**Hand-over after the customer visit: throttle valve for a process tool's pump line**

The customer builds vacuum process tools. They need a motor-driven butterfly throttle valve between chamber and pump, to hold chamber pressure by setting the pumping speed. They expect to take 400 a year.

**Fits into**
- KF40 flanges to ISO 2861 at both ends, at most 135 mm face to face.
- Everything else sits on one side of the pipe: reach at most 220 mm from the pipe's axis without the cable plug, width at most 160 mm.
- Mass at most 4.5 kg. The pipe carries it.
- Their controller drives a two-phase stepper (24 V, 1 A a phase, sixteenth steps) and reads a contact at each end of travel. Their cable ends in a MIL-DTL-5015 plug for a size 20-7 receptacle.

**Has to do**
- At least 2,500 positions from shut to open, and the full stroke in 3 s or less.
- It runs round the clock, mostly on small corrections back and forth.
- Open, at least 350 mm² clear when looking straight through.
- Shut, it bears 1 bar from the chamber side and leaks no more than 1e-3 mbar l/s past the disc.
- Helium leak from outside at most 1e-8 mbar l/s.
- On loss of power it stays where it is.
- The drive can be changed with the valve left in the line.

**Surroundings**
- 1e-6 mbar to atmosphere inside; nitrogen, argon, oxygen.
- No paint, zinc, brass or hydrocarbon grease in the gas.
- Valve body 0 to 100 °C; air round the drive up to 40 °C.

**Money**
- Factory cost about 800 euros each.
- No more than 10,000 euros for tooling.

---

## What the numbers ask for

- **Pressure on the shut disc.** The seal touches at a radius of 16.9 mm, so π × 16.9² × 0.101 = 91 N. I design for 95 N. It acts on both halves of the disc alike and gives almost no torque.
- **Torque.** The sliding seal sets it. I estimate 0.3 to 0.9 N m when greased, and up to 1.85 N m with the thickest cord at 100 °C. This is to be tested.
- **Resolution.** A 1.8° motor at sixteenth steps gives 3,200 positions a turn. A quarter turn at 1:1 gives only 800.
- **Small corrections.** Backlash counts at every reversal, so it has to be taken up.

## Main choices

| Question | Chosen | Rejected, and why |
|---|---|---|
| Seal past the stem | Disc set off the stem's axis, unbroken O-ring | Disc centred on the stem: the stem interrupts the ring, which puts the shut leak at risk |
| Drive ratio | 4:1 spur gears | Direct: 800 positions and 0.55 N m. A 30:1 worm: 7.5 motor turns in 3 s is possible, but its sliding mesh wears under constant corrections |
| Valve body | 22 mm plate with two welded tubes | One solid: 89 × 76 × 120 mm of stainless is 6.5 kg of stock, against 1.2 kg for the plate |
| Drive housing | Milled aluminium | Die casting: the die would use up the tooling money, and the seats need machining anyway |

## A seat that forgives the angle

The seat is part of a sphere of 18 mm radius about the stem's axis. The O-ring's squeeze therefore stays the same for 3° either side of shut. The ring has 2.1 mm of room for a 2.47 mm cord: 0.37 mm, or 15%. I keep this low because the ring slides.

A seal retainer under the disc forms the lower half of a dovetail. Its mouth is about 2.2 mm, so the cord can't leave. Splitting the groove also opens both halves to a turning tool.

The throat is 32.7 mm. Open, disc and stem cover a band 13.6 mm wide, and two screw heads stand a little beyond it. About 390 mm² stays clear.

## Stem and air seals

The 8 mm stem runs in three filled PTFE bushes; the two on either side of the disc are 46.5 mm apart. At a disc screw the bending moment is about 44 N × 16 mm = 700 N mm. The drilled and spot-faced section there has a modulus of about 16 mm³, which gives 44 MPa. Even with that weak section over the whole span, 95 N bends the stem by 95 × 46.5³ / (48 × 197,000 × 45) = 0.02 mm, small against the squeeze.

Air pushes the stem inward with π/4 × 8² × 0.101 = 5 N. A collar between two bushes takes this, so the disc stays centred when the drive is off.

Two O-rings in series seal the stem at 21% squeeze, and one seals the gland at 20%. PFPE grease fills the room between the stem seals.

## Gears without lost motion

Module 0.6 with 25 and 100 teeth gives a centre distance of 37.5 mm. One motor turn is the whole stroke. I count on 0.55 N m running torque from a stock NEMA 23 motor, or 2.2 N m at the stem before losses. Stalled, 0.8 × 4 = 3.2 N m; the Oldham coupling is rated at 4 N m.

The teeth have 0.1 mm of backlash. At 30 mm radius that is 0.19°, about seven positions. A second, thin gear is turned by a spring against the pinion's other flank with 0.3 N m, and takes it up while the stem's friction stays below that.

Two cams trip the end switches. Adjustable hard stops lie 3° beyond each end.

## A drive that comes off

A mounting plate stays on the valve and traps the gland. Four screws, reached from the valve side, free the housing, and the coupling parts at its slider. The air seals aren't disturbed.

The motor sits beside the gear shaft, with the connector next to it, both on the back of an L-shaped housing. In stainless that housing would weigh 3.1 kg; in aluminium it weighs 1.1 kg. The mass limit decides it.

## Materials and processes at 400 a year

| Pieces | Material | Process and what it asks |
|---|---|---|
| Body | 316L | Milled and bored; seats finished after welding |
| Tubes | 316L | Turned, TIG welded from inside; an end that locates in the body |
| Disc, seal retainer | 316L | Turned, drilled, electropolished; rounded lips |
| Gland | 316L | Turned; walls above 1 mm |
| Stem | 17-4PH | Turned, milled flat, ground journals |
| Bushes | Filled PTFE | Turned |
| Plate, housing | 6061-T6 | Milled, powder coated; seats masked, wide pocket corners |
| Cover | 5052-H32 | Laser cut flat |
| Drive shaft | 303 | Turned, cross-drilled, ground |
| Pinion | 303 | Turned, hobbed; hub smaller than the tooth root |
| Gear, split gear | Brass C360 | Turned, hobbed |
| Cams, bracket | 6061-T6 | Cams milled; bracket sawn from bar and drilled |

Bought: motor, connector, switches, coupling, the pinion's clamp collar, ball bearings, springs, pins, O-rings, screws, nuts, washers, clips and grommet. The screws in the vacuum are vented and silver plated.

## Order of assembly

1. Weld the tubes to the body, finish the seats, then polish and clean.
2. Fit the tip bush and the first stem bush. Put the ring and retainer on the disc, hold the disc in its seat from the inlet, and slide the stem under it.
3. Fit the second stem bush, the gland with its seals, and the gland screw. Tighten the disc screws.
4. Screw on the plate; add the coupling's stem hub and slider.
5. Build bearings, gears, cams and shaft into the housing, then motor, bracket and switches. Solder the connector outside the wall and screw it on.
6. Join drive and valve. With the disc level, tighten the coupling screw through the plate's slot. Fit the cover.

## Check against the brief

| Target | Verdict |
|---|---|
| KF40, at most 135 mm face to face | Met: 55 mm flanges, 120 mm |
| Reach 220 mm, width 160 mm | Met: 193 and 140 mm |
| Mass 4.5 kg | Met: about 3.7 kg |
| Controller and cable | Met: two-phase motor, two switches, 20-7 receptacle; not shown for the pin order, which the buyer must give |
| 2,500 positions | To be tested: 3,200 sixteenth steps, but one adds only 4 × 0.8 × sin 5.6° = 0.31 N m at the stem, so 0.3 to 0.9 N m of seal friction can hold back single ones. If it does, less friction or a higher ratio is needed |
| Stroke in 3 s | To be tested; needs 20 rpm at the motor |
| Round the clock, small corrections | Not shown: wear of seals and teeth needs a life test, over cycles to be asked of the buyer |
| 350 mm² clear | Met: about 390 mm² |
| 1 bar on the shut disc | Met by the stem, 44 MPa against 1,000 MPa yield, and by each disc screw, 48 N against 950 N for a vented M3 even in A4-50. Not shown for the tip bush: creep at about 2 MPa and 100 °C has to be worked out |
| Leak past the disc; helium leak | To be tested |
| Stays put without power | To be tested: no return spring; motor detent and seal friction hold it |
| Drive changed in the line | Met: four screws; a spare drive's cams must be set to its coupling hub beforehand, since the disc can't be seen |
| Materials in the gas | Met: stainless steel, silver plating, PTFE, FKM, PFPE grease |
| 0 to 100 °C body, 40 °C air | To be tested |
| 800 euros | Not costed; the stock motor, plate body and bought coupling serve it |
| 10,000 euros of tooling | Not costed; no dies or moulds are needed |

Weak spots:
- With the thickest cord at 100 °C, the estimated seal torque of 1.85 N m leaves little of the 2.2 N m. A closer cord tolerance or a stronger motor must mend this.
- The whole ring rubs until about 8° open, and two arcs beside the stem, ever shorter, rub all the way to fully open. Near shut the seal's torque can exceed the gear spring's 0.3 N m, so backlash returns and control is less smooth. This calls for a stronger gear spring or an easier-sliding ring.
- Nothing insulates the drive from a hot body. The switches stand 120 °C; the motor's temperature needs working out and measuring, and an insulating layer at the mounting plate if it is too high.
- There is no pump-out port between the stem seals.
- The body screws are only 11 mm apart in height. The whole weight at the far end gives 36 N × 132 mm = 4.8 N m, or about 220 N for each of two M4 screws, which yield at 1,840 N even in A2-50.

design.py (build123d, millimetres) builds the pieces and their assembly, and ends with product, the parts list, where each made piece names the folder of its shop programs. Its other words: bodies: what moves as one, the first standing still; joins: how the copies of a body hold; joints: a tree, each at 0 in the pose drawn; after: joints that move first; holds_by: the pair that keeps a setting, or hand, or load; stops: copies that meet at the end of a range; couples: gears, screws, belts and cables; followers: pushed along until they touch; springs: their two ends; order: each copy with the way it comes from, and how far; show: about six seconds of the product at work; stands: false if it is held, hung or bolted down; mounted: what a wall, door or bench holds; slack: loose by nature, but captive; along: threaded on before the wire is fixed; part_of: the larger machine; yearly: how many are made in a year; spec: the ratings, loads, sizes and flows of such a product; harnesses: wires and cables with their ends, holds and runs, cut to length. Part 1 of 2:

FILE: design.py
"""KF40 butterfly throttle valve with a geared stepper drive. The shafts lie along x, the gas flows up z."""
from math import acos, asin, atan2, cos, degrees, hypot, pi, radians, sin, sqrt, tan

from build123d import *


PITCH = {2: 0.4, 2.5: 0.45, 3: 0.5, 4: 0.7, 5: 0.8}
REAM_STOCK, REAM_RUNOUT = 0.2, 0.6
CLEAR = {2.5: 2.9, 3: 3.4, 4: 4.5}
RUN, SLIP, SNUG, END_PLAY, EDGE = 0.05, 0.03, 0.01, 0.1, 0.3  # running, slip, bearing and end play, broken edge

# Tubes: KF40 flange to ISO 2861
AXIS_Z = 60
KF_D, KF_RIM, KF_TAPER, KF_RECESS_D, KF_RECESS = 55, 3, 15, 41.2, 2.5
TUBE_D, TUBE_BORE = 44.4, 40
SOCKET_D, SOCKET = 44.5, 2  # locates the tube for welding

# Body; x from the bore's axis
BODY_X0, BODY_X1, BODY_W, BODY_T, BODY_R = -28, 61, 76, 22, 1
LOCK_X, LOCK_SINK_D = 53, 4.8
SEAT_R, SEAT_ANGLE, SEAT_SPAN = 18, 20, 3  # a sphere about the stem's axis: the squeeze is the same this far either side of shut
SEAT_BLEND, SWING_D, LEAD_IN = 2.5, 38, 30  # it blends into the throat above, and into the cone by which the disc goes in
TIP_SEAT_D, TIP_SEAT_X, STEM_HOLE = 7, -24.5, 8.3
BUSH_SEAT_D, BUSH_X, BUSH_L, BUSH_GROWTH = 10, 22, 6, 0.15  # the stem's collar runs between two bushes, with room to grow when hot
GLAND_D, GLAND_X, MOUTH_D, MOUTH_X = 13, 36, 14, 49
BODY_SCREWS, BODY_TAP = [(y, z) for y in (-27, 27) for z in (-5.5, 5.5)], 8.5

# Disc and stem; heights from the stem's axis. The disc lies off that axis, so that its O-ring runs unbroken past the stem
DISC_TOP = 9.6
RING_CORD, RING_ROOM, RIM_R = 2.47, 2.1, 17.75  # a 29 x 2.5 ring as stretched on, squeezed 15% since it slides; the sphere that the rim lies on
GROOVE_TOP, LIP_Z, LIP_ANGLE, LIP_R = 7, 5.4, 65, 0.2  # disc and retainer form a dovetail whose mouth is narrower than the cord
FLAT_Z, DISC_Z, DISC_BOSS_D, DISC_BOSS_Z = 2.5, 3.5, 10, 2.7  # the retainer lies between the stem's flat and the disc
DISC_SCREWS, DISC_TAP, SPOT_D, SPOT_Z, DISC_WASHER_T = (-9, 9), 3.8, 6, -3, 0.5
SHAFT_D, STEM_D, TIP_D, THRUST_D = 8, 7.98, 5, 9.6
STEM_X0, STEM_X1, FLAT_X, TAPER_D, TAPER_L = -24, 72.5, 18, 7, 1.5  # the seals pass only this taper and the plain ground stem
DISC_HOLES = [place for at in DISC_SCREWS for place in ((at, 0), (0, at))]

# Gland; lengths from its nose
GLAND_L, GLAND_BORE, LOCK_D, LOCK_W, REGISTER_D = 27.4, 8.2, 12, 4.5, 12
SEAL_CORD, SEAL_GROOVE, STATIC_RING, STEM_RING = 1.5, 2, 10.5, 7.5
STATIC_AT, STATIC_D, STEM_SEALS_AT, STEM_SEAL_D = 3.5, 10.6, (7, 11), 10.35

# Mounting plate
PLATE_W, PLATE_H, PLATE_T, SLOT_W = 134, 46, 14, 7
PLATE_SCREWS = [(y, z) for y in (-61.5, 61.5) for z in (-18, 18)]
SPIGOT_D, SPIGOT_L, PASSAGE_D, REGISTER_L, SINK_D, SINK = 38, 3, 34, 2.5, 8, 5.5

# Housing and cover; x from the front face
HOUSING_X = BODY_X1 + PLATE_T
HOUSING_L, HOUSING_W, HOUSING_H, HOUSING_R, MOTOR_FACE, STEP_Y = 89, 140, 72, 1.5, 65, 7
SIDE, RIM = HOUSING_W / 2, HOUSING_H / 2
COVER_T, COVER_NOOK, INSET = 2, 3, 4
COVER_HOLE, GROMMET_NOOK = 3.8, 3
FRONT_WALL, MOTOR_WALL, WALL, FLOOR, POCKET_R = 12, 7, 6, 4, 10
LEDGE_W, LEDGE_Z, BOSS_Y, BEARING_WALL = 10, 19.5, -12, 22.5
BACK = MOTOR_FACE - MOTOR_WALL
FRONT_BEARING, REAR_BEARING = (8, 11.5, 19, 6), (6, 8.9, 15, 5)  # F698, 696: bore, inner ring, outside, width
FLANGE_D, FLANGE_T = 22, 1.5  # of the front bearing, on the inside of the wall
SPIGOT_SEAT, COUPLING_ROOM, PINION_HOLE = 3.5, 28, 24
TAP_DEPTH, MOTOR_TAP, PLATE_TAP, BRACKET_TAP = 7.5, 8.5, 11, 10.5


def ell(front, motor_face, end, side, step):
    return [(front, -side), (end, -side), (end, step), (motor_face, step), (motor_face, side), (front, side)]


def square(y, z, pitch):
    return [(y + i * pitch / 2, z + j * pitch / 2) for i in (-1, 1) for j in (-1, 1)]


OUTLINE = ell(0, MOTOR_FACE, HOUSING_L, SIDE, STEP_Y)
UPPER_ROOM = ell(FRONT_WALL, BACK, HOUSING_L - WALL, SIDE - WALL, STEP_Y - WALL)
LOWER_ROOM = ell(BEARING_WALL, BACK, HOUSING_L - WALL, SIDE - WALL - LEDGE_W, BOSS_Y)
COVER_SCREWS = [(x, y) for y, end in ((INSET - SIDE, HOUSING_L), (STEP_Y - INSET, HOUSING_L), (SIDE - INSET, MOTOR_FACE))
                for x in (INSET, end - INSET)]

# Motor: NEMA 23 face
MOTOR_D, MOTOR_L, MOTOR_SQUARE, MOTOR_FLANGE, MOTOR_SEAMS = 56.5, 53, 57.2, 4.8, (16, 34.5)
MOTOR_HOLES, MOTOR_HOLE_D, PILOT_D, PILOT_L = 47.14, 5, 38.1, 1.6
PILOT_SEAT_D, PILOT_SEAT = PILOT_D + SLIP, 2  # the pilot sets the centre distance
MOTOR_SHAFT_D, MOTOR_SHAFT_L = 6.35, 20.6
OUTLET_AT, OUTLET_R = 42, 29.5
GROMMET_X, GROMMET_Z, GROMMET_D, GROMMET_HOLE, GROMMET_BORE = 77.5, 24, 7, 8, 3.6

# Connector: MIL-DTL-5015 box receptacle, shell 20, thread 1 1/4-18
PLUG_Y, PLUG_Z, PLUG_D, PLUG_L, PLUG_PITCH = -33, 13, 31.75, 24, 25.4 / 18
PLUG_SQUARE, PLUG_FLANGE, PLUG_HOLES = 38.1, 3.5, 29.4
PLUG_HOLE_D, PLUG_MOUTH, PLUG_BACK, CUP_L, PIN_R = 29, 27, 8, 3, 8

# Gears, 4 to 1; x from the housing's front face
MODULE, PINION_TEETH, GEAR_TEETH, BACKLASH = 0.6, 25, 100, 0.05
GEAR_X, GEAR_W, GEAR_HUB_D, GEAR_L, GEAR_PIN_D, GEAR_PIN_AT = 56.5, 4.5, 16, 17.5, 3, 13
PINION_X, PINION_W, PINION_HUB_D, PINION_L, JAW_SLIT, JAW_L = 49, 8.5, 8, 14, 1.5, 5
RATIO, MOTOR_Y = GEAR_TEETH / PINION_TEETH, MODULE * (PINION_TEETH + GEAR_TEETH) / 2
MOTOR_SCREWS, PLUG_SCREWS = square(MOTOR_Y, 0, MOTOR_HOLES), square(PLUG_Y, PLUG_Z, PLUG_HOLES)

# Split gear: it rides on the gear's hub, and a spring turns it against the pinion's other flank with 0.3 N m
SPLIT_W, SPLIT_PLAY, POST_D, POST_L, NECK_D, NECK_AT = 2.5, 0.5, 3, (8, 12), 2.2, 1.5
POST_ANGLES, SPRING_D, SPRING_WIRE = (-18, -72), 6, 0.8
POST_TOP, GEAR_CLIP_AT = GEAR_W + END_PLAY + POST_L[0], GEAR_W + SPLIT_W + RUN

# Oldham coupling and the pinion's clamp: outside, width, screw, and its distance from the axis
HUB, COLLAR = (25, 8.5, 3, 8), (20, PINION_L - PINION_W, 2.5, 6.5)
CLAMP_SLIT, CLAMP_SEAT, TENON_W, TENON_H, SLIDER_L = 1, 3, 6, 4.5, 11
COUPLING_X, KEY_TILT = -11, 24  # with the valve shut, the stem's clamp screw looks out through the plate's slot
SLIDER_X = COUPLING_X + HUB[1] + END_PLAY

# Drive shaft; x from the housing's front face. The bearings slide on it (g6) and in their seats (H7):
# a wave washer behind the rear outer ring preloads both against the front one's flange
SHIM_T, WAVE_GAP, CLIP, GEAR_CLIP = 0.5, 0.8, (7, 0.9, 14), (12, 1.3, 23)  # clips: groove, thickness, outside
SHAFT_X, SHAFT_END, SHIM_X = SLIDER_X + SLIDER_L + END_PLAY, BACK + REAR_BEARING[3], BEARING_WALL + FLANGE_T
BEARING_X, CLIP_X = SHIM_X - FRONT_BEARING[3], SHIM_X + SHIM_T

# Hard stops, and the bracket that carries them and the switches
TRAVEL, OVERRUN, STOP_R, STOP_PIN_D, STOP_PIN_L, STOP_SCREW_L = 90, SEAT_SPAN, 22, 5, 16, 30
STOP_PINS, STOP_PIN_HOLE = [(STOP_R, 0), (0, -STOP_R)], STOP_PIN_D - 0.02
BRACKET_X, BRACKET_L, BRACKET_T = 44, 127, 10
BRACKET_SCREWS = [(BRACKET_X, s * (SIDE - WALL - LEDGE_W / 2)) for s in (-1, 1)]
BRACKET_Z, BRACKET_TOP, STOP_SCREWS = LEDGE_Z + BRACKET_T / 2, LEDGE_Z + BRACKET_T, (-STOP_R, STOP_R)

# Cams and limit switches
CAM_D, LOBE_R, LOBE_W, FOOT_R, NOSE_R, CAM_SCREW_ANGLE, CAM_SCREW_L = 24, 15, 18, 3, 0.5, 15, 8
TRIP_LIFT = 1.8  # a switch trips on the 45 degree flank, which lifts the roller 0.28 a degree
SWITCH_W, SWITCH_Y, SWITCH_Z, SWITCH_HOLES, SWITCH_TAP = 6.4, -5, 27, (-4.75, 4.75), 4.5
PIVOT, LEVER_L, ROLLER_R, TERMINALS, TERMINAL_TOP = (-7.5, -8.3), 15.5, 2.4, (-8, 0, 8), 6

CENTRE = [(0, 0)]
UP, DOWN = (Align.CENTER, Align.CENTER, Align.MIN), (Align.CENTER, Align.CENTER, Align.MAX)


def step(d, z0, z1, start=0, end=0):
    """One diameter of a turned profile, as (r, z), with a chamfer at its start or end."""
    r = d / 2
    return [(r - start, z0)] * bool(start) + [(r, z0 + start), (r, z1 - end)] + [(r - end, z1)] * bool(end)


def polar(r, angle):
    return r * cos(radians(angle)), r * sin(radians(angle))


def on_rim(z):
    return sqrt(RIM_R ** 2 - z ** 2), z


def on_root(z):
    """The groove's floor is a cone, parallel to the seat."""
    return (SEAT_R - RING_ROOM) / cos(radians(SEAT_ANGLE)) - z * tan(radians(SEAT_ANGLE)), z


TUBE_L = AXIS_Z - BODY_T / 2 + SOCKET
TUBE = step(KF_D, 0, KF_RIM, EDGE) + step(TUBE_D, KF_RIM + (KF_D - TUBE_D) / 2 * tan(radians(KF_TAPER)), TUBE_L)
RING_R, RING_Z = polar(SEAT_R - RING_ROOM + RING_CORD / 2, SEAT_ANGLE)
DISC = step(DISC_BOSS_D - SLIP, DISC_BOSS_Z, DISC_Z) + [on_root(DISC_Z), on_root(GROOVE_TOP), on_rim(GROOVE_TOP), on_rim(DISC_TOP)]
RETAINER = [on_rim(FLAT_Z), on_rim(LIP_Z), (on_rim(LIP_Z)[0] - (LIP_Z - DISC_Z) / tan(radians(LIP_ANGLE)), DISC_Z)]
THRUST_X0, THRUST_X1 = BUSH_X + BUSH_L, GLAND_X - BUSH_L - BUSH_GROWTH
STEM = (step(TIP_D - SLIP, STEM_X0, -FLAT_X, 0.5) + step(STEM_D, -FLAT_X, THRUST_X0, 0.5) + step(THRUST_D, THRUST_X0, THRUST_X1)
        + step(STEM_D, THRUST_X1, STEM_X1 - TAPER_L) + [(TAPER_D / 2, STEM_X1)])
LOCK_AT, COLLAR_END = LOCK_X - GLAND_X - LOCK_W / 2, BODY_X1 - GLAND_X - END_PLAY  # the mounting plate traps the collar
GLAND = (step(GLAND_D - SLIP, 0, LOCK_AT + LOCK_W, 0.5) + step(MOUTH_D - SLIP, LOCK_AT + LOCK_W, COLLAR_END)
         + step(REGISTER_D - SLIP, COLLAR_END, GLAND_L, end=EDGE))
TIP_BUSH, TIP_BUSH_BORE = step(TIP_SEAT_D - SLIP, 0, BUSH_L, EDGE), TIP_D + SLIP
STEM_BUSH, STEM_BUSH_BORE = step(BUSH_SEAT_D - SLIP, 0, BUSH_L, EDGE), SHAFT_D + SLIP
DRIVE_SHAFT = step(SHAFT_D - SNUG, SHAFT_X, BACK, EDGE, EDGE) + step(REAR_BEARING[0] - SNUG, BACK, SHAFT_END, end=EDGE)
POSTS = [polar(STOP_R, angle) for angle in POST_ANGLES]


def corner(a, b, c):
    """The angle between the sides a and b of a triangle."""
    return degrees(acos((a * a + b * b - c * c) / (2 * a * b)))


def turned(profile, lips=()):
    with BuildSketch(Plane.XZ) as half:
        Polygon((0, profile[0][1]), *profile, (0, profile[-1][1]), align=None)
        for point in lips:
            fillet(half.vertices().sort_by_distance((*point, 0))[0], LIP_R)
    return revolve(half.sketch, Axis.Z)


def ring(bore, outside, z, width, mode=Mode.ADD):
    with BuildSketch(Plane.XY.offset(z)) as face:
        Circle(outside / 2)
        Circle(bore / 2, mode=Mode.SUBTRACT)
    extrude(face.sketch, width, mode=mode)


def holes(plane, places, d, depth):
    with Locations(plane), Locations(*places):
        Cylinder(d / 2, depth, align=DOWN, mode=Mode.SUBTRACT)


def core_depth(m, depth):
    return depth + 2 * PITCH[m]


def tapped(plane, places, m, depth):
    holes(plane, places, m, depth)
    holes(plane, places, m - PITCH[m], core_depth(m, depth))


def radial(z, r, angle=90):
    """The place of the outer end of a radial screw or pin."""
    return Rot(0, 0, angle) * Pos(r, 0, z) * Rot(0, 90, 0)


def front(x):
    """A face that looks toward -x."""
    return Plane((x, 0, 0), (0, -1, 0), (-1, 0, 0))


def rounded(points, radius, nook=None, nook_radius=0):
    """A polygon with round corners; the corner numbered nook has a radius of its own."""
    with BuildSketch() as shape:
        Polygon(*points, align=None)
        for k, point in enumerate(points):
            fillet(shape.vertices().sort_by_distance((*point, 0))[0], nook_radius if k == nook else radius)
    return shape.sketch


def lead_in(wide, narrow):
    return (wide - narrow) / 2 / tan(radians(LEAD_IN))


def funnel(plane, d, flare=EDGE):
    with Locations(plane):
        Cone(d / 2, d / 2 + flare, lead_in(d + 2 * flare, d), align=DOWN, mode=Mode.SUBTRACT)


def passage():
    """Half the section of the way through the body: swing room, cone, blend, spherical seat and throat."""
    low, high, floor = SEAT_ANGLE - SEAT_SPAN, SEAT_ANGLE + SEAT_SPAN, BODY_T / 2 - SOCKET
    flare = degrees(asin((floor - polar(SEAT_R + SEAT_BLEND, high)[1]) / SEAT_BLEND))
    with BuildSketch() as half:
        with BuildLine():
            seat = CenterArc((0, 0), SEAT_R, low, high - low)
            throat = JernArc(seat @ 1, seat % 1, SEAT_BLEND, -high - flare)
            blend = JernArc(seat @ 0, -(seat % 0), SEAT_BLEND, LEAD_IN - low)
            foot = (blend @ 1).Y - lead_in(SWING_D, 2 * (blend @ 1).X)
            Polyline(blend @ 1, (SWING_D / 2, foot), (SWING_D / 2, -floor), (0, -floor), (0, floor), throat @ 1)
        make_face()
    return half.sketch


def make_body():
    with BuildPart() as body:
        with BuildSketch(), Locations(((BODY_X0 + BODY_X1) / 2, 0)):
            RectangleRounded(BODY_X1 - BODY_X0, BODY_W, BODY_R)
        extrude(amount=BODY_T / 2, both=True)
        chamfer(body.edges().filter_by(Plane.XY), EDGE)
        revolve(Plane.XZ * passage(), Axis.Z, mode=Mode.SUBTRACT)
        for face in (Plane.XY, Plane.YX):
            holes(face.offset(BODY_T / 2), CENTRE, SOCKET_D, SOCKET)
        end = Plane.YZ.offset(BODY_X1)
        for d, x in ((MOUTH_D, MOUTH_X), (GLAND_D, GLAND_X), (BUSH_SEAT_D, BUSH_X), (STEM_HOLE, 0),
                     (TIP_SEAT_D, TIP_SEAT_X), (TIP_SEAT_D - REAM_STOCK, TIP_SEAT_X - REAM_RUNOUT)):
            holes(end, CENTRE, d, BODY_X1 - x)
        funnel(Plane.YZ.offset(MOUTH_X), GLAND_D, (MOUTH_D - GLAND_D) / 2)
        tapped(end, BODY_SCREWS, 4, BODY_TAP)
        with Locations((LOCK_X, 0, BODY_T / 2)):
            CounterSinkHole(2, LOCK_SINK_D / 2, BODY_T / 2, 90)
    return body.part


def make_tube():
    with BuildPart() as tube:
        turned(TUBE)
        Hole(TUBE_BORE / 2)
        holes(Plane.YX, CENTRE, KF_RECESS_D, KF_RECESS)
    return tube.part


def make_disc():
    with BuildPart() as disc:
        turned(DISC, lips=DISC[2:5])
        tapped(Plane.YX.offset(-DISC_Z), DISC_HOLES, 3, DISC_TAP)
    return disc.part


def make_seal_retainer():
    with BuildPart() as retainer:
        turned(RETAINER, lips=RETAINER[1:2])
        floor = Plane.XY.offset(DISC_Z)
        holes(floor, CENTRE, DISC_BOSS_D, DISC_Z)
        funnel(floor, DISC_BOSS_D)
        holes(floor, DISC_HOLES, CLEAR[3], DISC_Z)
    return retainer.part


def make_stem():
    with BuildPart() as stem:
        turned(STEM)
        flat, screws = Plane.ZX.offset(FLAT_Z), [(x, 0) for x in DISC_SCREWS]
        with Locations(flat):
            Box(2 * FLAT_X, SHAFT_D, SHAFT_D, align=UP, mode=Mode.SUBTRACT)
        holes(flat, screws, CLEAR[3], SHAFT_D)
        holes(Plane.ZX.offset(SPOT_Z), screws, SPOT_D, SHAFT_D)
    return stem.part


def make_gland():
    with BuildPart() as gland:
        turned(GLAND)
        Hole(GLAND_BORE / 2)
        funnel(Plane.YX, GLAND_BORE)
        ring(LOCK_D, MOUTH_D, LOCK_AT, LOCK_W, Mode.SUBTRACT)
        ring(STATIC_D, MOUTH_D, STATIC_AT - SEAL_GROOVE / 2, SEAL_GROOVE, Mode.SUBTRACT)
        for z in STEM_SEALS_AT:
            ring(SHAFT_D, STEM_SEAL_D, z - SEAL_GROOVE / 2, SEAL_GROOVE, Mode.SUBTRACT)
    return gland.part


def make_tip_bush():
    with BuildPart() as bush:
        turned(TIP_BUSH)
        Hole(TIP_BUSH_BORE / 2)
    return bush.part


def make_stem_bush():
    with BuildPart() as bush:
        turned(STEM_BUSH)
        Hole(STEM_BUSH_BORE / 2)
    return bush.part


def make_mounting_plate():
    with BuildPart() as plate:
        Box(PLATE_W, PLATE_H, PLATE_T, align=UP)
        top = PLATE_T + SPIGOT_L
        turned(step(SPIGOT_D - SLIP, PLATE_T, top, end=EDGE))  # centres in the housing
        Hole(REGISTER_D / 2)
        holes(Plane.XY.offset(top), CENTRE, PASSAGE_D, top - REGISTER_L)
        with BuildSketch(), Locations((0, PLATE_H / 2)):
            Rectangle(SLOT_W, PLATE_H)  # lets a key reach the coupling screw
        extrude(amount=top, mode=Mode.SUBTRACT)
        holes(Plane.XY.offset(PLATE_T), PLATE_SCREWS + BODY_SCREWS, CLEAR[4], PLATE_T)
        holes(Plane.XY.offset(PLATE_T), BODY_SCREWS, SINK_D, SINK)
    return plate.part


def make_housing():
    with BuildPart() as housing:
        extrude(rounded(OUTLINE, HOUSING_R), RIM, both=True)
        for room, floor in ((rounded(UPPER_ROOM, POCKET_R, 2, GROMMET_NOOK), LEDGE_Z), (rounded(LOWER_ROOM, POCKET_R), FLOOR - RIM)):
            with BuildSketch(Plane.XY.offset(floor)):
                add(room)
            extrude(amount=RIM - floor, mode=Mode.SUBTRACT)
        for d, depth in ((SPIGOT_D, SPIGOT_SEAT), (COUPLING_ROOM, BEARING_X), (FRONT_BEARING[2], BEARING_WALL), (REAR_BEARING[2], SHAFT_END + WAVE_GAP)):
            holes(front(0), CENTRE, d, depth)
        funnel(front(0), SPIGOT_D)
        tapped(front(0), PLATE_SCREWS, 4, PLATE_TAP)
        motor_face, end = Plane.YZ.offset(MOTOR_FACE), Plane.YZ.offset(HOUSING_L)
        holes(motor_face, [(MOTOR_Y, 0)], PILOT_SEAT_D, PILOT_SEAT)
        holes(motor_face, [(MOTOR_Y, 0)], PINION_HOLE, MOTOR_WALL + 1)
        tapped(motor_face, MOTOR_SCREWS, 4, MOTOR_TAP)
        holes(end, [(PLUG_Y, PLUG_Z)], PLUG_HOLE_D, PLUG_BACK)
        tapped(end, PLUG_SCREWS, 3, TAP_DEPTH)
        holes(Plane.ZX.offset(STEP_Y), [(GROMMET_Z, GROMMET_X)], GROMMET_D, GROMMET_HOLE)
        tapped(Plane.XY.offset(RIM), COVER_SCREWS, 3, TAP_DEPTH)
        tapped(Plane.XY.offset(LEDGE_Z), BRACKET_SCREWS, 4, BRACKET_TAP)
    return housing.part


def make_cover():
    with BuildPart() as cover:
        extrude(rounded(OUTLINE, HOUSING_R, 3, COVER_NOOK), COVER_T)
        holes(Plane.XY.offset(COVER_T), COVER_SCREWS, COVER_HOLE, COVER_T)
    return cover.part


def make_drive_shaft():
    with BuildPart() as shaft:
        turned(DRIVE_SHAFT)
        ring(CLIP[0], SHAFT_D, CLIP_X - RUN, CLIP[1] + RUN, Mode.SUBTRACT)
        holes(radial(GEAR_X - GEAR_PIN_AT, SHAFT_D / 2), CENTRE, GEAR_PIN_D, SHAFT_D)
    return shaft.part


def toothed(teeth):
    """A spur wheel's face: 20 degree involute, one tooth on +x."""
    pitch_r = MODULE * teeth / 2
    base, root, tip = pitch_r * cos(radians(20)), pitch_r - 1.25 * MODULE, pitch_r + MODULE

    def involute(r):
        angle = acos(min(1, base / r))
        return tan(angle) - angle

    def flank(r, side):
        return polar(r, side * degrees((pi * MODULE / 2 - BACKLASH) / (2 * pitch_r) + involute(pitch_r) - involute(r)))

    start = max(base, root)
    with BuildSketch() as tooth:
        with BuildLine():
            for side in (-1, 1):
                ThreePointArc(*[flank(r, side) for r in (start, pitch_r, tip)])
                Line((0, 0), flank(start, side))
            ThreePointArc(flank(tip, -1), (tip, 0), flank(tip, 1))
        make_face()
    with BuildSketch() as wheel:
        Circle(root)
        with PolarLocations(0, teeth):
            add(tooth.sketch)
    return wheel.sketch


def make_gear():
    with BuildPart() as gear:
        extrude(toothed(GEAR_TEETH), GEAR_W)
        turned(step(GEAR_HUB_D - SLIP, GEAR_W, GEAR_L, end=EDGE))
        Hole(SHAFT_D / 2)
        ring(GEAR_CLIP[0], GEAR_HUB_D, GEAR_CLIP_AT, GEAR_CLIP[1] + RUN, Mode.SUBTRACT)
        holes(Plane.XY.offset(GEAR_W), STOP_PINS, STOP_PIN_HOLE, GEAR_W)
        holes(Plane.XY.offset(GEAR_W), POSTS[1:], POST_D, GEAR_W)
        holes(radial(GEAR_PIN_AT, GEAR_HUB_D / 2), CENTRE, GEAR_PIN_D, GEAR_HUB_D)
    return gear.part


def make_split_gear():
    with BuildPart() as gear:
        extrude(toothed(GEAR_TEETH), SPLIT_W)
        Hole(GEAR_HUB_D / 2)
        funnel(Plane.YX, GEAR_HUB_D)
        for places, d in ((STOP_PINS, STOP_PIN_D + SPLIT_PLAY), (POSTS[1:], POST_D + SPLIT_PLAY), (POSTS[:1], POST_D)):
            holes(Plane.XY.offset(SPLIT_W), places, d, SPLIT_W)
    return gear.part


def make_pinion():
    with BuildPart() as pinion:
        extrude(toothed(PINION_TEETH), PINION_W)
        turned(step(PINION_HUB_D - SLIP, PINION_W, PINION_L, end=EDGE))
        Hole(MOTOR_SHAFT_D / 2)
        with Locations((0, 0, PINION_L)):
            for angle in (0, 90):
                Box(2 * PINION_HUB_D, JAW_SLIT, JAW_L, (0, 0, angle), DOWN, Mode.SUBTRACT)
    return pinion.part


def lobe():
    with BuildSketch() as shape:
        Circle(LOBE_R)
        Rectangle(2 * LOBE_R, LOBE_W, align=(Align.MIN, Align.CENTER), mode=Mode.INTERSECT)
        fillet(shape.vertices().filter_by(lambda v: v.X > 1 and abs(v.Y) > 1), NOSE_R)
        Circle(CAM_D / 2)
        fillet(shape.vertices().filter_by(lambda v: abs(hypot(v.X, v.Y) - CAM_D / 2) < SNUG), FOOT_R)
    return shape.sketch


def make_cam():
    with BuildPart() as cam:
        extrude(lobe(), SWITCH_W)  # as wide as a switch: both cams stack against the gear's hub
        Hole(SHAFT_D / 2)
        holes(radial(SWITCH_W / 2, LOBE_R, CAM_SCREW_ANGLE), CENTRE, 3, LOBE_R)
    return cam.part


def make_bracket():
    with BuildPart() as bracket:
        Box(BRACKET_T, BRACKET_L, BRACKET_T)
        top = Plane.XY.offset(BRACKET_T / 2)
        holes(top, [(0, y) for _, y in BRACKET_SCREWS], CLEAR[4], BRACKET_T)
        holes(top, [(0, y) for y in STOP_SCREWS], 4, BRACKET_T)
        tapped(front(-BRACKET_T / 2), [(y - SWITCH_Y, SWITCH_Z - BRACKET_Z) for y in SWITCH_HOLES], 2, SWITCH_TAP)
    return bracket.part


# Bought parts
def make_motor():
    with BuildPart() as motor:
        with BuildSketch():
            RectangleRounded(MOTOR_SQUARE, MOTOR_SQUARE, 4)
            with Locations(*square(0, 0, MOTOR_HOLES)):
                Circle(MOTOR_HOLE_D / 2, mode=Mode.SUBTRACT)
        extrude(amount=MOTOR_FLANGE)
        first, second = MOTOR_SEAMS
        turned(step(MOTOR_D, 0, first, end=0.4) + step(MOTOR_D, first, second, 0.4, 0.4)[1:-1] + step(MOTOR_D, second, MOTOR_L, 0.4, 1))
        Cylinder(PILOT_D / 2, PILOT_L, align=DOWN)
        with BuildSketch(front(0)), Locations((0, OUTLET_AT)):
            SlotOverall(10, 8, rotation=90)
        extrude(amount=OUTLET_R)
        holes(Plane.YX.offset(PILOT_L), CENTRE, MOTOR_SHAFT_D + RUN, PILOT_L + first)
    return motor.part


def make_motor_shaft():
    with BuildPart() as shaft:
        turned(step(MOTOR_SHAFT_D - 0.01, -MOTOR_SHAFT_L, MOTOR_SEAMS[0], EDGE))
    return shaft.part


PINS = dict(zip("ABCDEFGH", [polar(PIN_R, 360 * k / 7) for k in range(7)] + CENTRE))


def make_connector():
    with BuildPart() as plug:
        with BuildSketch():
            RectangleRounded(PLUG_SQUARE, PLUG_SQUARE, 4)
            with Locations(*square(0, 0, PLUG_HOLES)):
                Circle(1.6, mode=Mode.SUBTRACT)
        extrude(amount=PLUG_FLANGE)
        crests = [(PLUG_D / 2 - 0.8 * (k % 2 == 0), PLUG_L - k * PLUG_PITCH / 2) for k in range(24, -1, -1)]
        turned(step(PLUG_HOLE_D - 0.4, -PLUG_BACK, 0) + [(crests[0][0], 0)] + crests)  # thread as rings
        with BuildSketch(Plane.XY.offset(PLUG_L)):
            Circle(PLUG_MOUTH / 2)
            with Locations((0, PLUG_MOUTH / 2)):
                Rectangle(2.4, 2.4, mode=Mode.SUBTRACT)  # polarising key
        extrude(amount=-16, mode=Mode.SUBTRACT)
        with Locations(Plane.XY.offset(-PLUG_BACK - CUP_L)), Locations(*PINS.values()):
            Cylinder(0.8, 27, align=UP)
    return plug.part


def make_switch():
    with BuildPart() as switch:
        with Locations((0, -2.2)):
            Box(19.8, 10.2, SWITCH_W)
        with Locations(*[(x, TERMINAL_TOP - 2) for x in TERMINALS]):
            Box(0.5, 4, 2)
        with Locations(PIVOT):
            Box(3, 3, SWITCH_W)
            Box(3, 3, 3.3, mode=Mode.SUBTRACT)
            Cylinder(0.5, SWITCH_W)
        with Locations(*[(x, 0) for x in SWITCH_HOLES]):
            Hole(1.2)
    return switch.part


def make_switch_lever():
    with BuildPart() as lever:
        with BuildSketch():
            Circle(1)
            Rectangle(LEVER_L, 0.4, align=(Align.MIN, Align.CENTER))
            with Locations((LEVER_L, 0)):
                Circle(ROLLER_R)
            Circle(0.53, mode=Mode.SUBTRACT)
        extrude(amount=1.6, both=True)
    return lever.part


def make_grommet():
    with BuildPart() as grommet:
        turned(step(GROMMET_D + 1.4, -WALL - 2, -WALL, 1.2) + step(GROMMET_D, -WALL, 0) + step(GROMMET_D + 2.5, 0, 1.5, end=0.5))
        Hole(GROMMET_BORE / 2)
    return grommet.part


def key_socket(across, top, depth):
    with BuildSketch(Plane.XY.offset(top)) as hexagon:
        RegularPolygon(across / 2, 6, major_radius=False)
    extrude(hexagon.sketch, -depth, mode=Mode.SUBTRACT)


def make_cap_screw(m, length, vent=0):
    head, key = {2: (3.8, 1.5), 2.5: (4.5, 2), 3: (5.5, 2.5), 4: (7, 3)}[m]
    with BuildPart() as screw:
        turned(step(m, -length, 0, 0.12 * m) + step(head, 0, m, end=0.1 * m))
        key_socket(key, m, 0.55 * m)
        if vent:
            Hole(vent / 2)
    return screw.part


def make_set_screw(m, length):
    with BuildPart() as screw:
        turned(step(m, -length, 0, 0.12 * m))
        key_socket(m / 2, 0, m / 2)
    return screw.part


def make_nut():
    with BuildPart() as nut:
        with BuildSketch():
            RegularPolygon(3.5, 6, major_radius=False)
            Circle(2, mode=Mode.SUBTRACT)
        extrude(amount=3.2)
    return nut.part


def make_ring(bore, outside, width):
    with BuildPart() as part:
        ring(bore, outside, 0, width)
    return part.part


def make_bearing(bore, inner, outside, width, flanged=False):
    """The balls as a bead in the outer ring that runs in the inner ring's track"""
    track = (inner + 0.5) / 2
    with BuildPart() as inner_ring:
        ring(bore, inner, 0, width)
        with Locations((0, 0, width / 2)):
            Torus(track, 0.5 + RUN, mode=Mode.SUBTRACT)
    with BuildPart() as outer_ring:
        ring(2 * track, outside, 0, width)
        with Locations((0, 0, width / 2)):
            Torus(track, 0.5)
        if flanged:
            ring(outside, FLANGE_D, width - FLANGE_T, FLANGE_T)
    return inner_ring.part, outer_ring.part


def make_o_ring(bore, cord):
    with BuildPart() as seal:
        Torus((bore + cord) / 2, cord / 2)
    return seal.part


def make_clip(groove, thickness, outside):
    with BuildPart() as clip:
        ring(groove, outside, 0, thickness)
        with Locations((0, -outside / 2)):
            Box(0.85 * groove, outside, 2 * thickness, mode=Mode.SUBTRACT)
    return clip.part


def make_pin(d, length, bore=0):
    with BuildPart() as pin:
        turned(step(d, 0, length, EDGE, EDGE))
        if bore:
            Hole(bore / 2)
    return pin.part


def make_post(length):
    with BuildPart() as post:
        turned(step(POST_D, -length, 0, EDGE, EDGE))
        ring(NECK_D, 2 * POST_D, -NECK_AT - 0.5, 1, Mode.SUBTRACT)
    return post.part


def make_gear_spring():
    """Along z from its middle, with a loop round each post's neck; the coils as a tube"""
    bore = SPRING_D - 2 * SPRING_WIRE
    loop = (Vector(POSTS[0]) - POSTS[1]).length / 2 - (bore - NECK_D) / 2
    with BuildPart() as spring:
        ring(bore, SPRING_D, 1 - loop, 2 * loop - 2)
        with Locations(Plane.XZ), Locations((0, -loop), (0, loop)):
            Torus((SPRING_D - SPRING_WIRE) / 2, SPRING_WIRE / 2)
    return spring.part


def clamp_screw(outside, width, m, at):
    return Pos(at, CLAMP_SEAT, width / 2) * Rot(-90, 0, 0)


def make_clamp(bore, outside, width, m, at):
    seat = clamp_screw(outside, width, m, at)
    with BuildPart() as clamp:
        ring(bore, outside, 0, width)
        with Locations((outside / 2, 0)):
            Box(outside, CLAMP_SLIT, width, align=UP, mode=Mode.SUBTRACT)
        holes(seat * Pos(0, 0, outside), CENTRE, 2 * m, outside)
        holes(seat, CENTRE, CLEAR[m], CLAMP_SEAT)
        holes(seat, CENTRE, m, outside)
    return clamp.part


def make_coupling_hub():
    with BuildPart() as hub:
        add(make_clamp(SHAFT_D, *HUB))
        with BuildSketch(Plane.XY.offset(HUB[1])):
            Circle(HUB[0] / 2)
            Rectangle(TENON_W, 2 * HUB[0], mode=Mode.INTERSECT)
            Circle(SHAFT_D / 2, mode=Mode.SUBTRACT)
        extrude(amount=TENON_H)
    return hub.part


def make_coupling_slider():
    with BuildPart() as slider:
        Cylinder(HUB[0] / 2, SLIDER_L, align=UP)
        with Locations(Pos(0, 0, 0), Pos(0, 0, SLIDER_L) * Rot(0, 0, 90)):
            Box(TENON_W, 2 * HUB[0], 2 * TENON_H, mode=Mode.SUBTRACT)
    return slider.part


# Places
VALVE, DRIVE = Pos(0, 0, AXIS_Z), Pos(HOUSING_X, 0, AXIS_Z)
WASHER_T, LOCK_WASHER_T, GRUB_L = 0.8, 1.2, 5


def ahead(x, y=0, z=0):
    """A piece's z along +x, its y up."""
    return Pos(x, y, z) * Plane.YZ.location


def astern(x, y=0, z=0):
    """A piece's z along -x, its y up."""
    return Pos(0, y, z) * front(x).location


def in_drive(x, y, z):
    return [HOUSING_X + x, y, AXIS_Z + z]


OPEN_X = BRACKET_X - BRACKET_T / 2 - SWITCH_W / 2
SHUT_X = OPEN_X - SWITCH_W
PIVOT_Y, PIVOT_Z = SWITCH_Y + PIVOT[0], SWITCH_Z + PIVOT[1]
PIVOT_R, PIVOT_ANGLE = hypot(PIVOT_Y, PIVOT_Z), degrees(atan2(PIVOT_Z, PIVOT_Y))
RELEASED = CAM_D / 2 + ROLLER_R
TRIPPED = RELEASED + TRIP_LIFT
ROLLER_ANGLE = PIVOT_ANGLE - corner(PIVOT_R, TRIPPED, LEVER_L)
LOBE_LAG = degrees(asin((LOBE_W / 2 + ROLLER_R) / TRIPPED))  # a switch trips this far before the middle of the lobe
CAM_ANGLES = ROLLER_ANGLE + LOBE_LAG, ROLLER_ANGLE - LOBE_LAG - TRAVEL  # at its own end of travel, a cam's screw looks up past the switches
LASH = degrees(4 * BACKLASH / (MODULE * GEAR_TEETH))  # what the split gear takes up
TAKE_UP = degrees(SPLIT_PLAY / 2 / STOP_R)  # out of mesh, it turns this far until the stop pins catch it
PINION_ANGLE = 180 / PINION_TEETH + RATIO * LASH / 2  # a gap faces the gear, with one flank on it


def lever_at(x, reach):
    return DRIVE * ahead(x, PIVOT_Y, PIVOT_Z) * Rot(0, 0, PIVOT_ANGLE - 180 + corner(PIVOT_R, LEVER_L, reach))

if __name__ == "__main__":
    tube, cam, switch, lever, nut = make_tube(), make_cam(), make_switch(), make_switch_lever(), make_nut()
    front_inner, front_outer = make_bearing(*FRONT_BEARING, flanged=True)
    rear_inner, rear_outer = make_bearing(*REAR_BEARING)
    m3x8, lock_washer, disc_washer = make_cap_screw(3, 8), make_ring(4.1, 7, LOCK_WASHER_T), make_ring(3.2, 5.5, DISC_WASHER_T)
    under_stem = [VALVE * Pos(x, 0, SPOT_Z - DISC_WASHER_T) for x in DISC_SCREWS]
    under_retainer = [VALVE * Pos(0, y, FLAT_Z - DISC_WASHER_T) for y in DISC_SCREWS]
    hubs_at = [DRIVE * ahead(COUPLING_X) * Rot(0, 0, KEY_TILT), DRIVE * astern(SHAFT_X + HUB[1]) * Rot(0, 0, 90 - KEY_TILT)]
    motor_at = DRIVE * ahead(MOTOR_FACE, MOTOR_Y)
    gear_at = DRIVE * astern(GEAR_X)
    split_at = gear_at * Rot(0, 0, -LASH)
    spring_at = gear_at * Pos((Vector(POSTS[0]) + POSTS[1]) / 2) * Pos(0, 0, POST_TOP - NECK_AT) * Rot(0, 0, sum(POST_ANGLES) / 2) * Rot(90, 0, 0)
    pinion_at = DRIVE * ahead(PINION_X, MOTOR_Y) * Rot(0, 0, 180 - PINION_ANGLE)
    collar_at = pinion_at * Pos(0, 0, PINION_W) * Rot(0, 0, 180)
    cams_at = [DRIVE * ahead(x - SWITCH_W / 2) * Rot(0, 0, angle) for x, angle in zip((SHUT_X, OPEN_X), CAM_ANGLES)]
    stop_top = STOP_R * sin(radians(OVERRUN)) + STOP_PIN_D / 2 + STOP_SCREW_L
    assembly = Compound(children=[
        VALVE * make_body(),  # Body-1
        *[place * tube for place in (Pos(0, 0, 0), Pos(0, 0, 2 * AXIS_Z) * Rot(180, 0, 0))],  # Tube
        VALVE * ahead(TIP_SEAT_X) * make_tip_bush(),  # Tip bush-1
        *[VALVE * ahead(x) * make_stem_bush() for x in (BUSH_X, GLAND_X - BUSH_L)],  # Stem bush
        VALVE * ahead(0) * make_stem(),  # Stem-1
        VALVE * make_disc(),  # Disc-1
        VALVE * Pos(0, 0, RING_Z) * make_o_ring(2 * RING_R - RING_CORD, RING_CORD),  # Disc seal-1
        VALVE * make_seal_retainer(),  # Seal retainer-1
        *[place * disc_washer for place in under_stem + under_retainer],  # Disc washer
        *[place * Rot(180, 0, 0) * make_cap_screw(3, 10, vent=0.8) for place in under_stem],  # Disc screw
        *[place * Rot(180, 0, 0) * make_cap_screw(3, 4, vent=0.8) for place in under_retainer],  # Retainer screw
        VALVE * ahead(GLAND_X) * make_gland(),  # Gland-1
        VALVE * ahead(GLAND_X + STATIC_AT) * make_o_ring(STATIC_RING, SEAL_CORD),  # Gland seal-1
        *[VALVE * ahead(GLAND_X + x) * make_o_ring(STEM_RING, SEAL_CORD) for x in STEM_SEALS_AT],  # Stem seal
        VALVE * Pos(LOCK_X, 0, LOCK_D / 2 + GRUB_L) * make_set_screw(4, GRUB_L),  # Gland screw-1
        VALVE * ahead(BODY_X1) * make_mounting_plate(),  # Mounting plate-1
        *[DRIVE * ahead(-SINK, y, z) * lock_washer for y, z in BODY_SCREWS],  # Body washer
        *[DRIVE * ahead(LOCK_WASHER_T - SINK, y, z) * make_cap_screw(4, 16) for y, z in BODY_SCREWS],  # Body screw
        *[VALVE * astern(BODY_X1, y, z) * lock_washer for y, z in PLATE_SCREWS],  # Plate washer
        *[VALVE * astern(BODY_X1 - LOCK_WASHER_T, y, z) * make_cap_screw(4, 25) for y, z in PLATE_SCREWS],  # Plate screw
        DRIVE * make_housing(),  # Housing-1
        DRIVE * ahead(0) * make_drive_shaft(),  # Drive shaft-1
        *[place * make_coupling_hub() for place in hubs_at],  # Coupling hub
        *[place * clamp_screw(*HUB) * make_cap_screw(3, 10) for place in hubs_at],  # Coupling screw
        DRIVE * ahead(SLIDER_X) * Rot(0, 0, KEY_TILT) * make_coupling_slider(),  # Coupling slider-1
        DRIVE * ahead(BEARING_X) * front_inner,  # Front bearing inner-1
        DRIVE * ahead(BEARING_X) * front_outer,  # Front bearing outer-1
        DRIVE * ahead(SHIM_X) * make_ring(8.1, 11, SHIM_T),  # Shim-1
        DRIVE * ahead(CLIP_X) * make_clip(*CLIP),  # Clip-1
        DRIVE * ahead(SHAFT_END) * make_ring(12, 14.7, WAVE_GAP),  # Wave washer-1
        DRIVE * ahead(BACK) * rear_inner,  # Rear bearing inner-1
        DRIVE * ahead(BACK) * rear_outer,  # Rear bearing outer-1
        gear_at * make_gear(),  # Gear-1
        gear_at * radial(GEAR_PIN_AT, -GEAR_HUB_D / 2) * make_pin(GEAR_PIN_D, GEAR_HUB_D, bore=1.8),  # Gear pin-1
        *[gear_at * Pos(x, y) * make_pin(STOP_PIN_D, STOP_PIN_L) for x, y in STOP_PINS],  # Stop pin
        split_at * Pos(0, 0, GEAR_W) * make_split_gear(),  # Split gear-1
        gear_at * Pos(0, 0, GEAR_CLIP_AT) * make_clip(*GEAR_CLIP),  # Gear clip-1
        split_at * Pos(*POSTS[0], POST_TOP) * make_post(POST_L[0]),  # Short post-1
        gear_at * Pos(*POSTS[1], POST_TOP) * make_post(POST_L[1]),  # Long post-1
        spring_at * make_gear_spring(),  # Gear spring-1
        *[place * cam for place in cams_at],  # Cam
        *[place * radial(SWITCH_W / 2, (SHAFT_D - SNUG) / 2 + CAM_SCREW_L, CAM_SCREW_ANGLE) * make_set_screw(3, CAM_SCREW_L) for place in cams_at],  # Cam screw
        DRIVE * Pos(BRACKET_X, 0, BRACKET_Z) * make_bracket(),  # Bracket-1
        *[DRIVE * Pos(x, y, BRACKET_TOP) * lock_washer for x, y in BRACKET_SCREWS],  # Bracket washer
        *[DRIVE * Pos(x, y, BRACKET_TOP + LOCK_WASHER_T) * make_cap_screw(4, 20) for x, y in BRACKET_SCREWS],  # Bracket screw
        *[DRIVE * Pos(BRACKET_X, y, stop_top) * make_set_screw(4, STOP_SCREW_L) for y in STOP_SCREWS],  # Stop screw
        *[DRIVE * Pos(BRACKET_X, y, BRACKET_TOP) * nut for y in STOP_SCREWS],  # Lock nut
        *[DRIVE * ahead(x, SWITCH_Y, SWITCH_Z) * switch for x in (SHUT_X, OPEN_X)],  # Limit switch
        *[place * lever for place in (lever_at(SHUT_X, TRIPPED), lever_at(OPEN_X, RELEASED))],  # Switch lever
        *[DRIVE * astern(SHUT_X - SWITCH_W / 2, SWITCH_Y + y, SWITCH_Z) * make_cap_screw(2, 16) for y in SWITCH_HOLES],  # Switch screw
        motor_at * make_motor(),  # Motor-1
        motor_at * make_motor_shaft(),  # Motor shaft-1
        pinion_at * make_pinion(),  # Pinion-1
        collar_at * make_clamp(PINION_HUB_D, *COLLAR),  # Pinion clamp-1
        collar_at * clamp_screw(*COLLAR) * make_cap_screw(2.5, 8),  # Pinion screw-1
        *[DRIVE * ahead(MOTOR_FACE + MOTOR_FLANGE, y, z) * lock_washer for y, z in MOTOR_SCREWS],  # Motor washer
        *[DRIVE * ahead(MOTOR_FACE + MOTOR_FLANGE + LOCK_WASHER_T, y, z) * make_cap_screw(4, 12) for y, z in MOTOR_SCREWS],  # Motor screw
        DRIVE * Pos(GROMMET_X, STEP_Y, GROMMET_Z) * Rot(-90, 0, 0) * make_grommet(),  # Grommet-1
        DRIVE * ahead(HOUSING_L, PLUG_Y, PLUG_Z) * make_connector(),  # Connector-1
        *[DRIVE * ahead(HOUSING_L + PLUG_FLANGE, y, z) * m3x8 for y, z in PLUG_SCREWS],  # Connector screw
        DRIVE * Pos(0, 0, RIM) * make_cover(),  # Cover-1
        *[DRIVE * Pos(x, y, RIM + COVER_T) * make_ring(3.2, 8, WASHER_T) for x, y in COVER_SCREWS],  # Cover washer
        *[DRIVE * Pos(x, y, RIM + COVER_T + WASHER_T) * m3x8 for x, y in COVER_SCREWS],  # Cover screw
    ])


def copies(name, count):
    return [f"{name}-{k + 1}" for k in range(count)]


def put(names, way, travel):
    return {"put": [names] if isinstance(names, str) else names, "from": way, "travel": travel}


def across(angle):
    return [0, *polar(1, angle)]


def made(folder, material, finish):
    return {"folder": folder, "material": material, "finish": finish}


def stainless(name, grade=304):
    return {"bought": name, "material": f"stainless steel {grade}", "finish": "stainless steel"}


def clamp_thread(outside, width, m, at):
    return [{"male": False, "d": m, "pitch": PITCH[m], "from": [at, -CLAMP_SLIT / 2, width / 2], "to": [at, -sqrt(outside ** 2 / 4 - at ** 2), width / 2]}]


def fkm(name):
    return {"bought": name, "material": "rubber FKM", "finish": "black rubber"}


def switch_end(copy, x):
    common, closed = [in_drive(x, SWITCH_Y + TERMINALS[k], SWITCH_Z + TERMINAL_TOP) for k in (0, 2)]
    return {"on": copy, "by": "solder", "at": in_drive(x, SWITCH_Y, SWITCH_Z + TERMINAL_TOP), "out": NEAR, "pins": {"COM": common, "NC": closed}}


ORANGE, SS, ALU = "#d9482b paint", "stainless steel 316L", "aluminium 6061-T6"
MOTOR = "stepper motor NEMA 23 round, 1.8 deg, 0.8 Nm, 24 V drive 1 A 10 W"
SWITCH = "subminiature snap limit switch with roller lever, heat-resistant to 120 C, 30 V 0.1 A"
FLANGED = {"bought": "flanged ball bearing F698-ZZ, 8 x 19 x 6", "material": "bearing steel 100Cr6", "finish": "steel"}
LEFT, RIGHT, FAR, NEAR, ABOVE, BELOW = [-1, 0, 0], [1, 0, 0], [0, 1, 0], [0, -1, 0], [0, 0, 1], [0, 0, -1]
CUPS_X = HOUSING_L - PLUG_BACK - CUP_L
LEAD_LOOP = [(102, 3.5, 10), (94, 9.5, 22), (89, 17, 28), (84, 21, 28), (79, 17, 25)]
NECKS = [in_drive(GEAR_X - POST_TOP + NECK_AT, -x, y) for x, y in POSTS]
VANE = ["Stem-1", "Disc-1", "Disc seal-1", "Seal retainer-1", *copies("Disc washer", 4), *copies("Disc screw", 2), *copies("Retainer screw", 2)]
WETTED = ["Body-1", *copies("Tube", 2), *VANE, "Tip bush-1", *copies("Stem bush", 2), "Gland-1", "Gland seal-1", *copies("Stem seal", 2)]

product = {
    "name": "KF40 butterfly throttle valve",
    "yearly": 400,
    "pieces": {
        "Body": made("body", SS, "stainless steel"),
        "Tube": made("tube", SS, "stainless steel"),
        "Disc": made("disc", SS, "stainless steel"),
        "Seal retainer": made("seal_retainer", SS, "stainless steel"),
        "Stem": made("stem", "stainless steel 17-4PH", "stainless steel"),  # the bar is bought aged to H1025
        "Gland": made("gland", SS, "stainless steel"),
        "Tip bush": made("tip_bush", "PTFE", "white plastic"),  # all bushes are of filled PTFE
        "Stem bush": made("stem_bush", "PTFE", "white plastic"),
        "Mounting plate": made("mounting_plate", ALU, ORANGE),
        "Housing": made("housing", ALU, ORANGE),
        "Cover": made("cover", "aluminium 5052-H32", ORANGE),
        "Drive shaft": made("drive_shaft", "stainless steel 303", "stainless steel"),
        "Gear": made("gear", "brass C360", "brass"),
        "Split gear": made("split_gear", "brass C360", "brass"),
        "Pinion": made("pinion", "stainless steel 303", "stainless steel"),
        "Cam": made("cam", ALU, "aluminium"),
        "Bracket": made("bracket", ALU, "aluminium"),
        "Motor": {"bought": MOTOR, "finish": "black paint", "material": "steel", "grams": 640},
        "Motor shaft": {"bought": MOTOR, "finish": "steel", "material": "steel", "grams": 9},
        "Connector": {"bought": "MIL-DTL-5015 box receptacle 20-7P, 8 solder cups, 13 A", "finish": "#56564a paint", "material": "aluminium", "grams": 35},
        "Limit switch": {"bought": SWITCH, "finish": "black plastic", "material": "PBT-GF30", "grams": 1.6},
        "Switch lever": {"bought": SWITCH, "finish": "stainless steel", "material": "stainless steel 304", "grams": 0.3},
        "Grommet": {"bought": "snap-in cable grommet for a 4 mm lead, hole 7, wall 6", "finish": "black rubber", "material": "rubber", "grams": 0.3},
        "Front bearing inner": FLANGED,
        "Front bearing outer": FLANGED,
        "Rear bearing inner": {"bought": "BEARING 696"},
        "Rear bearing outer": {"bought": "BEARING 696"},
        # every ring is fitted with PFPE vacuum grease, and the room between the stem seals is packed with it
        "Disc seal": fkm("ORING 29x2.5"),
        "Gland seal": fkm("ORING 10.5x1.5"),
        "Stem seal": fkm("ORING 7.5x1.5"),
        "Disc screw": stainless("ISO4762 M3x10", 316),  # bought vented and silver plated, as is the next
        "Retainer screw": stainless("ISO4762 M3x4", 316),
        "Disc washer": stainless("serrated safety washer 3.2 x 5.5 x 0.5", 316),
        "Coupling hub": {"bought": "Oldham coupling clamp hub, size 25, bore 8", "material": "aluminium 7075-T6", "finish": "black anodised aluminium",
                         "threads": clamp_thread(*HUB)},
        "Coupling slider": {"bought": "Oldham coupling torque disc, size 25, backlash-free, 4 Nm", "material": "PEEK", "finish": "#a08a70 plastic"},
        "Pinion clamp": stainless("slit clamp collar 8 x 20 x 5.5", 303) | {"threads": clamp_thread(*COLLAR)},
        "Gear pin": {"bought": "coiled spring pin ISO 8750 3 x 16", "material": "spring steel", "finish": "steel"},
        "Short post": stainless("grooved pin with neck DIN 1469 3 x 8", 303),
        "Long post": stainless("grooved pin with neck DIN 1469 3 x 12", 303),
        "Gear spring": {"bought": "extension spring with loops, wire 0.8, outside 6, free length 17, 2.9 N/mm", "material": "spring steel", "finish": "steel"},
        # set screws and the clamp, switch, connector and cover screws take medium threadlocker
        "Gland screw": {"bought": "ISO4026 M4x5", "finish": "blackened steel"},
        "Coupling screw": {"bought": "ISO4762 M3x10", "finish": "blackened steel"},
        "Pinion screw": {"bought": "ISO4762 M2.5x8"},
        "Cam screw": {"bought": "ISO4026 M3x8"},
        "Stop screw": {"bought": "ISO4026 M4x30"},  # dry: its nut locks it
        "Lock nut": {"bought": "ISO4032 M4"},
        "Stop pin": {"bought": "ISO2338 5x16"},
        # drawn flat at its working height, as are the lock washers
        "Wave washer": {"bought": "bearing preload wave washer 12 x 14.7, free height 1.6, 20 N at 0.8", "material": "spring steel", "finish": "blackened steel"},
        "Clip": {"bought": "DIN6799 7"},
        "Gear clip": {"bought": "DIN6799 12"},
        "Shim": stainless("shim washer 8 x 11 x 0.5"),
        "Body screw": stainless("ISO4762 M4x16"),
        "Body washer": stainless("lock washer 4.1 x 7 x 1.2"),
        "Plate screw": stainless("ISO4762 M4x25"),
        "Plate washer": stainless("lock washer 4.1 x 7 x 1.2"),
        "Motor screw": stainless("ISO4762 M4x12"),
        "Motor washer": stainless("lock washer 4.1 x 7 x 1.2"),
        "Bracket screw": stainless("ISO4762 M4x20"),
        "Bracket washer": stainless("lock washer 4.1 x 7 x 1.2"),
        "Switch screw": stainless("ISO4762 M2x16"),
        "Connector screw": stainless("ISO4762 M3x8"),
        "Cover screw": stainless("ISO4762 M3x8"),
        "Cover washer": stainless("flat washer 3.2 x 8 x 0.8"),
    },
    "bodies": {
        "frame": ["Body-1"],
        "butterfly": [*VANE, *copies("Coupling hub", 2), *copies("Coupling screw", 2), "Coupling slider-1", "Drive shaft-1",
                      "Front bearing inner-1", "Rear bearing inner-1", "Shim-1", "Clip-1", *copies("Cam", 2), *copies("Cam screw", 2),
                      "Gear-1", "Gear pin-1", "Gear clip-1", "Long post-1", "Gear spring-1", *copies("Stop pin", 2)],
        "split gear": ["Split gear-1", "Short post-1"],
        "rotor": ["Motor shaft-1", "Pinion-1", "Pinion clamp-1", "Pinion screw-1"],
        "shut lever": ["Switch lever-1"],
        "open lever": ["Switch lever-2"],
    },
    "joins": [
        *[[tube, "Body-1", "weld"] for tube in copies("Tube", 2)],  # TIG, from inside
        *[[pin, "Gear-1", "press"] for pin in (*copies("Stop pin", 2), "Long post-1", "Gear pin-1")],
        ["Gear pin-1", "Drive shaft-1", "press"], ["Short post-1", "Split gear-1", "press"],
        ["Coupling hub-1", "Stem-1", "clamp"], ["Coupling hub-2", "Drive shaft-1", "clamp"],
        ["Pinion clamp-1", "Pinion-1", "clamp"], ["Pinion-1", "Motor shaft-1", "clamp"],
        ["Grommet-1", "Housing-1", "snap"],
    ],
    "joints": [
        {"name": "motor", "type": "hinge", "on": "frame", "moves": "rotor", "at": in_drive(MOTOR_FACE, MOTOR_Y, 0), "axis": LEFT,
         "range": [a * RATIO for a in (-OVERRUN, TRAVEL + OVERRUN)]},
        {"name": "valve", "type": "hinge", "on": "frame", "moves": "butterfly", "at": in_drive(BEARING_X, 0, 0), "axis": RIGHT,
         "range": [-OVERRUN, TRAVEL + OVERRUN], "holds_by": ["Stem seal-1", "Stem-1"]},  # at work, the motor's current holds it
        {"name": "take-up", "type": "hinge", "on": "butterfly", "moves": "split gear", "at": in_drive(GEAR_X - GEAR_W, 0, 0), "axis": LEFT, "range": [LASH - TAKE_UP, LASH]},
        {"name": "shut switch", "type": "hinge", "on": "frame", "moves": "shut lever", "at": in_drive(SHUT_X, PIVOT_Y, PIVOT_Z), "axis": RIGHT, "range": [-16, 4.5]},
        {"name": "open switch", "type": "hinge", "on": "frame", "moves": "open lever", "at": in_drive(OPEN_X, PIVOT_Y, PIVOT_Z), "axis": RIGHT, "range": [-9, 11]},
    ],
    "couples": [{"follows": "valve", "drive": "motor", "ratio": 1 / RATIO, "between": ["Gear-1", "Pinion-1"]}],
    "followers": [{"joint": "shut switch", "between": ["Switch lever-1", "Cam-1"], "toward": -1},
                  {"joint": "open switch", "between": ["Switch lever-2", "Cam-2"], "toward": -1},
                  {"joint": "take-up", "between": ["Split gear-1", "Pinion-1"], "toward": -1}],
    "springs": [{"copy": "Gear spring-1", "from": ["butterfly", NECKS[1]], "to": ["split gear", NECKS[0]]}],
    "stops": [{"joint": "valve", "at": -OVERRUN, "between": ["Stop pin-1", "Stop screw-1"]},
              {"joint": "valve", "at": TRAVEL + OVERRUN, "between": ["Stop pin-2", "Stop screw-2"]}],
    "order": [
        {"group": "gland", "steps": [
            {"put": ["Gland-1"]}, put("Stem seal-2", LEFT, 15), put("Stem seal-1", LEFT, 15), put("Gland seal-1", LEFT, 10)]},
        {"group": "disc", "steps": [
            {"put": ["Disc-1"]}, put("Disc seal-1", BELOW, 10), put("Seal retainer-1", BELOW, 10),
            put(copies("Disc washer", 4)[2:], BELOW, 10), put(copies("Retainer screw", 2), BELOW, 10)]},
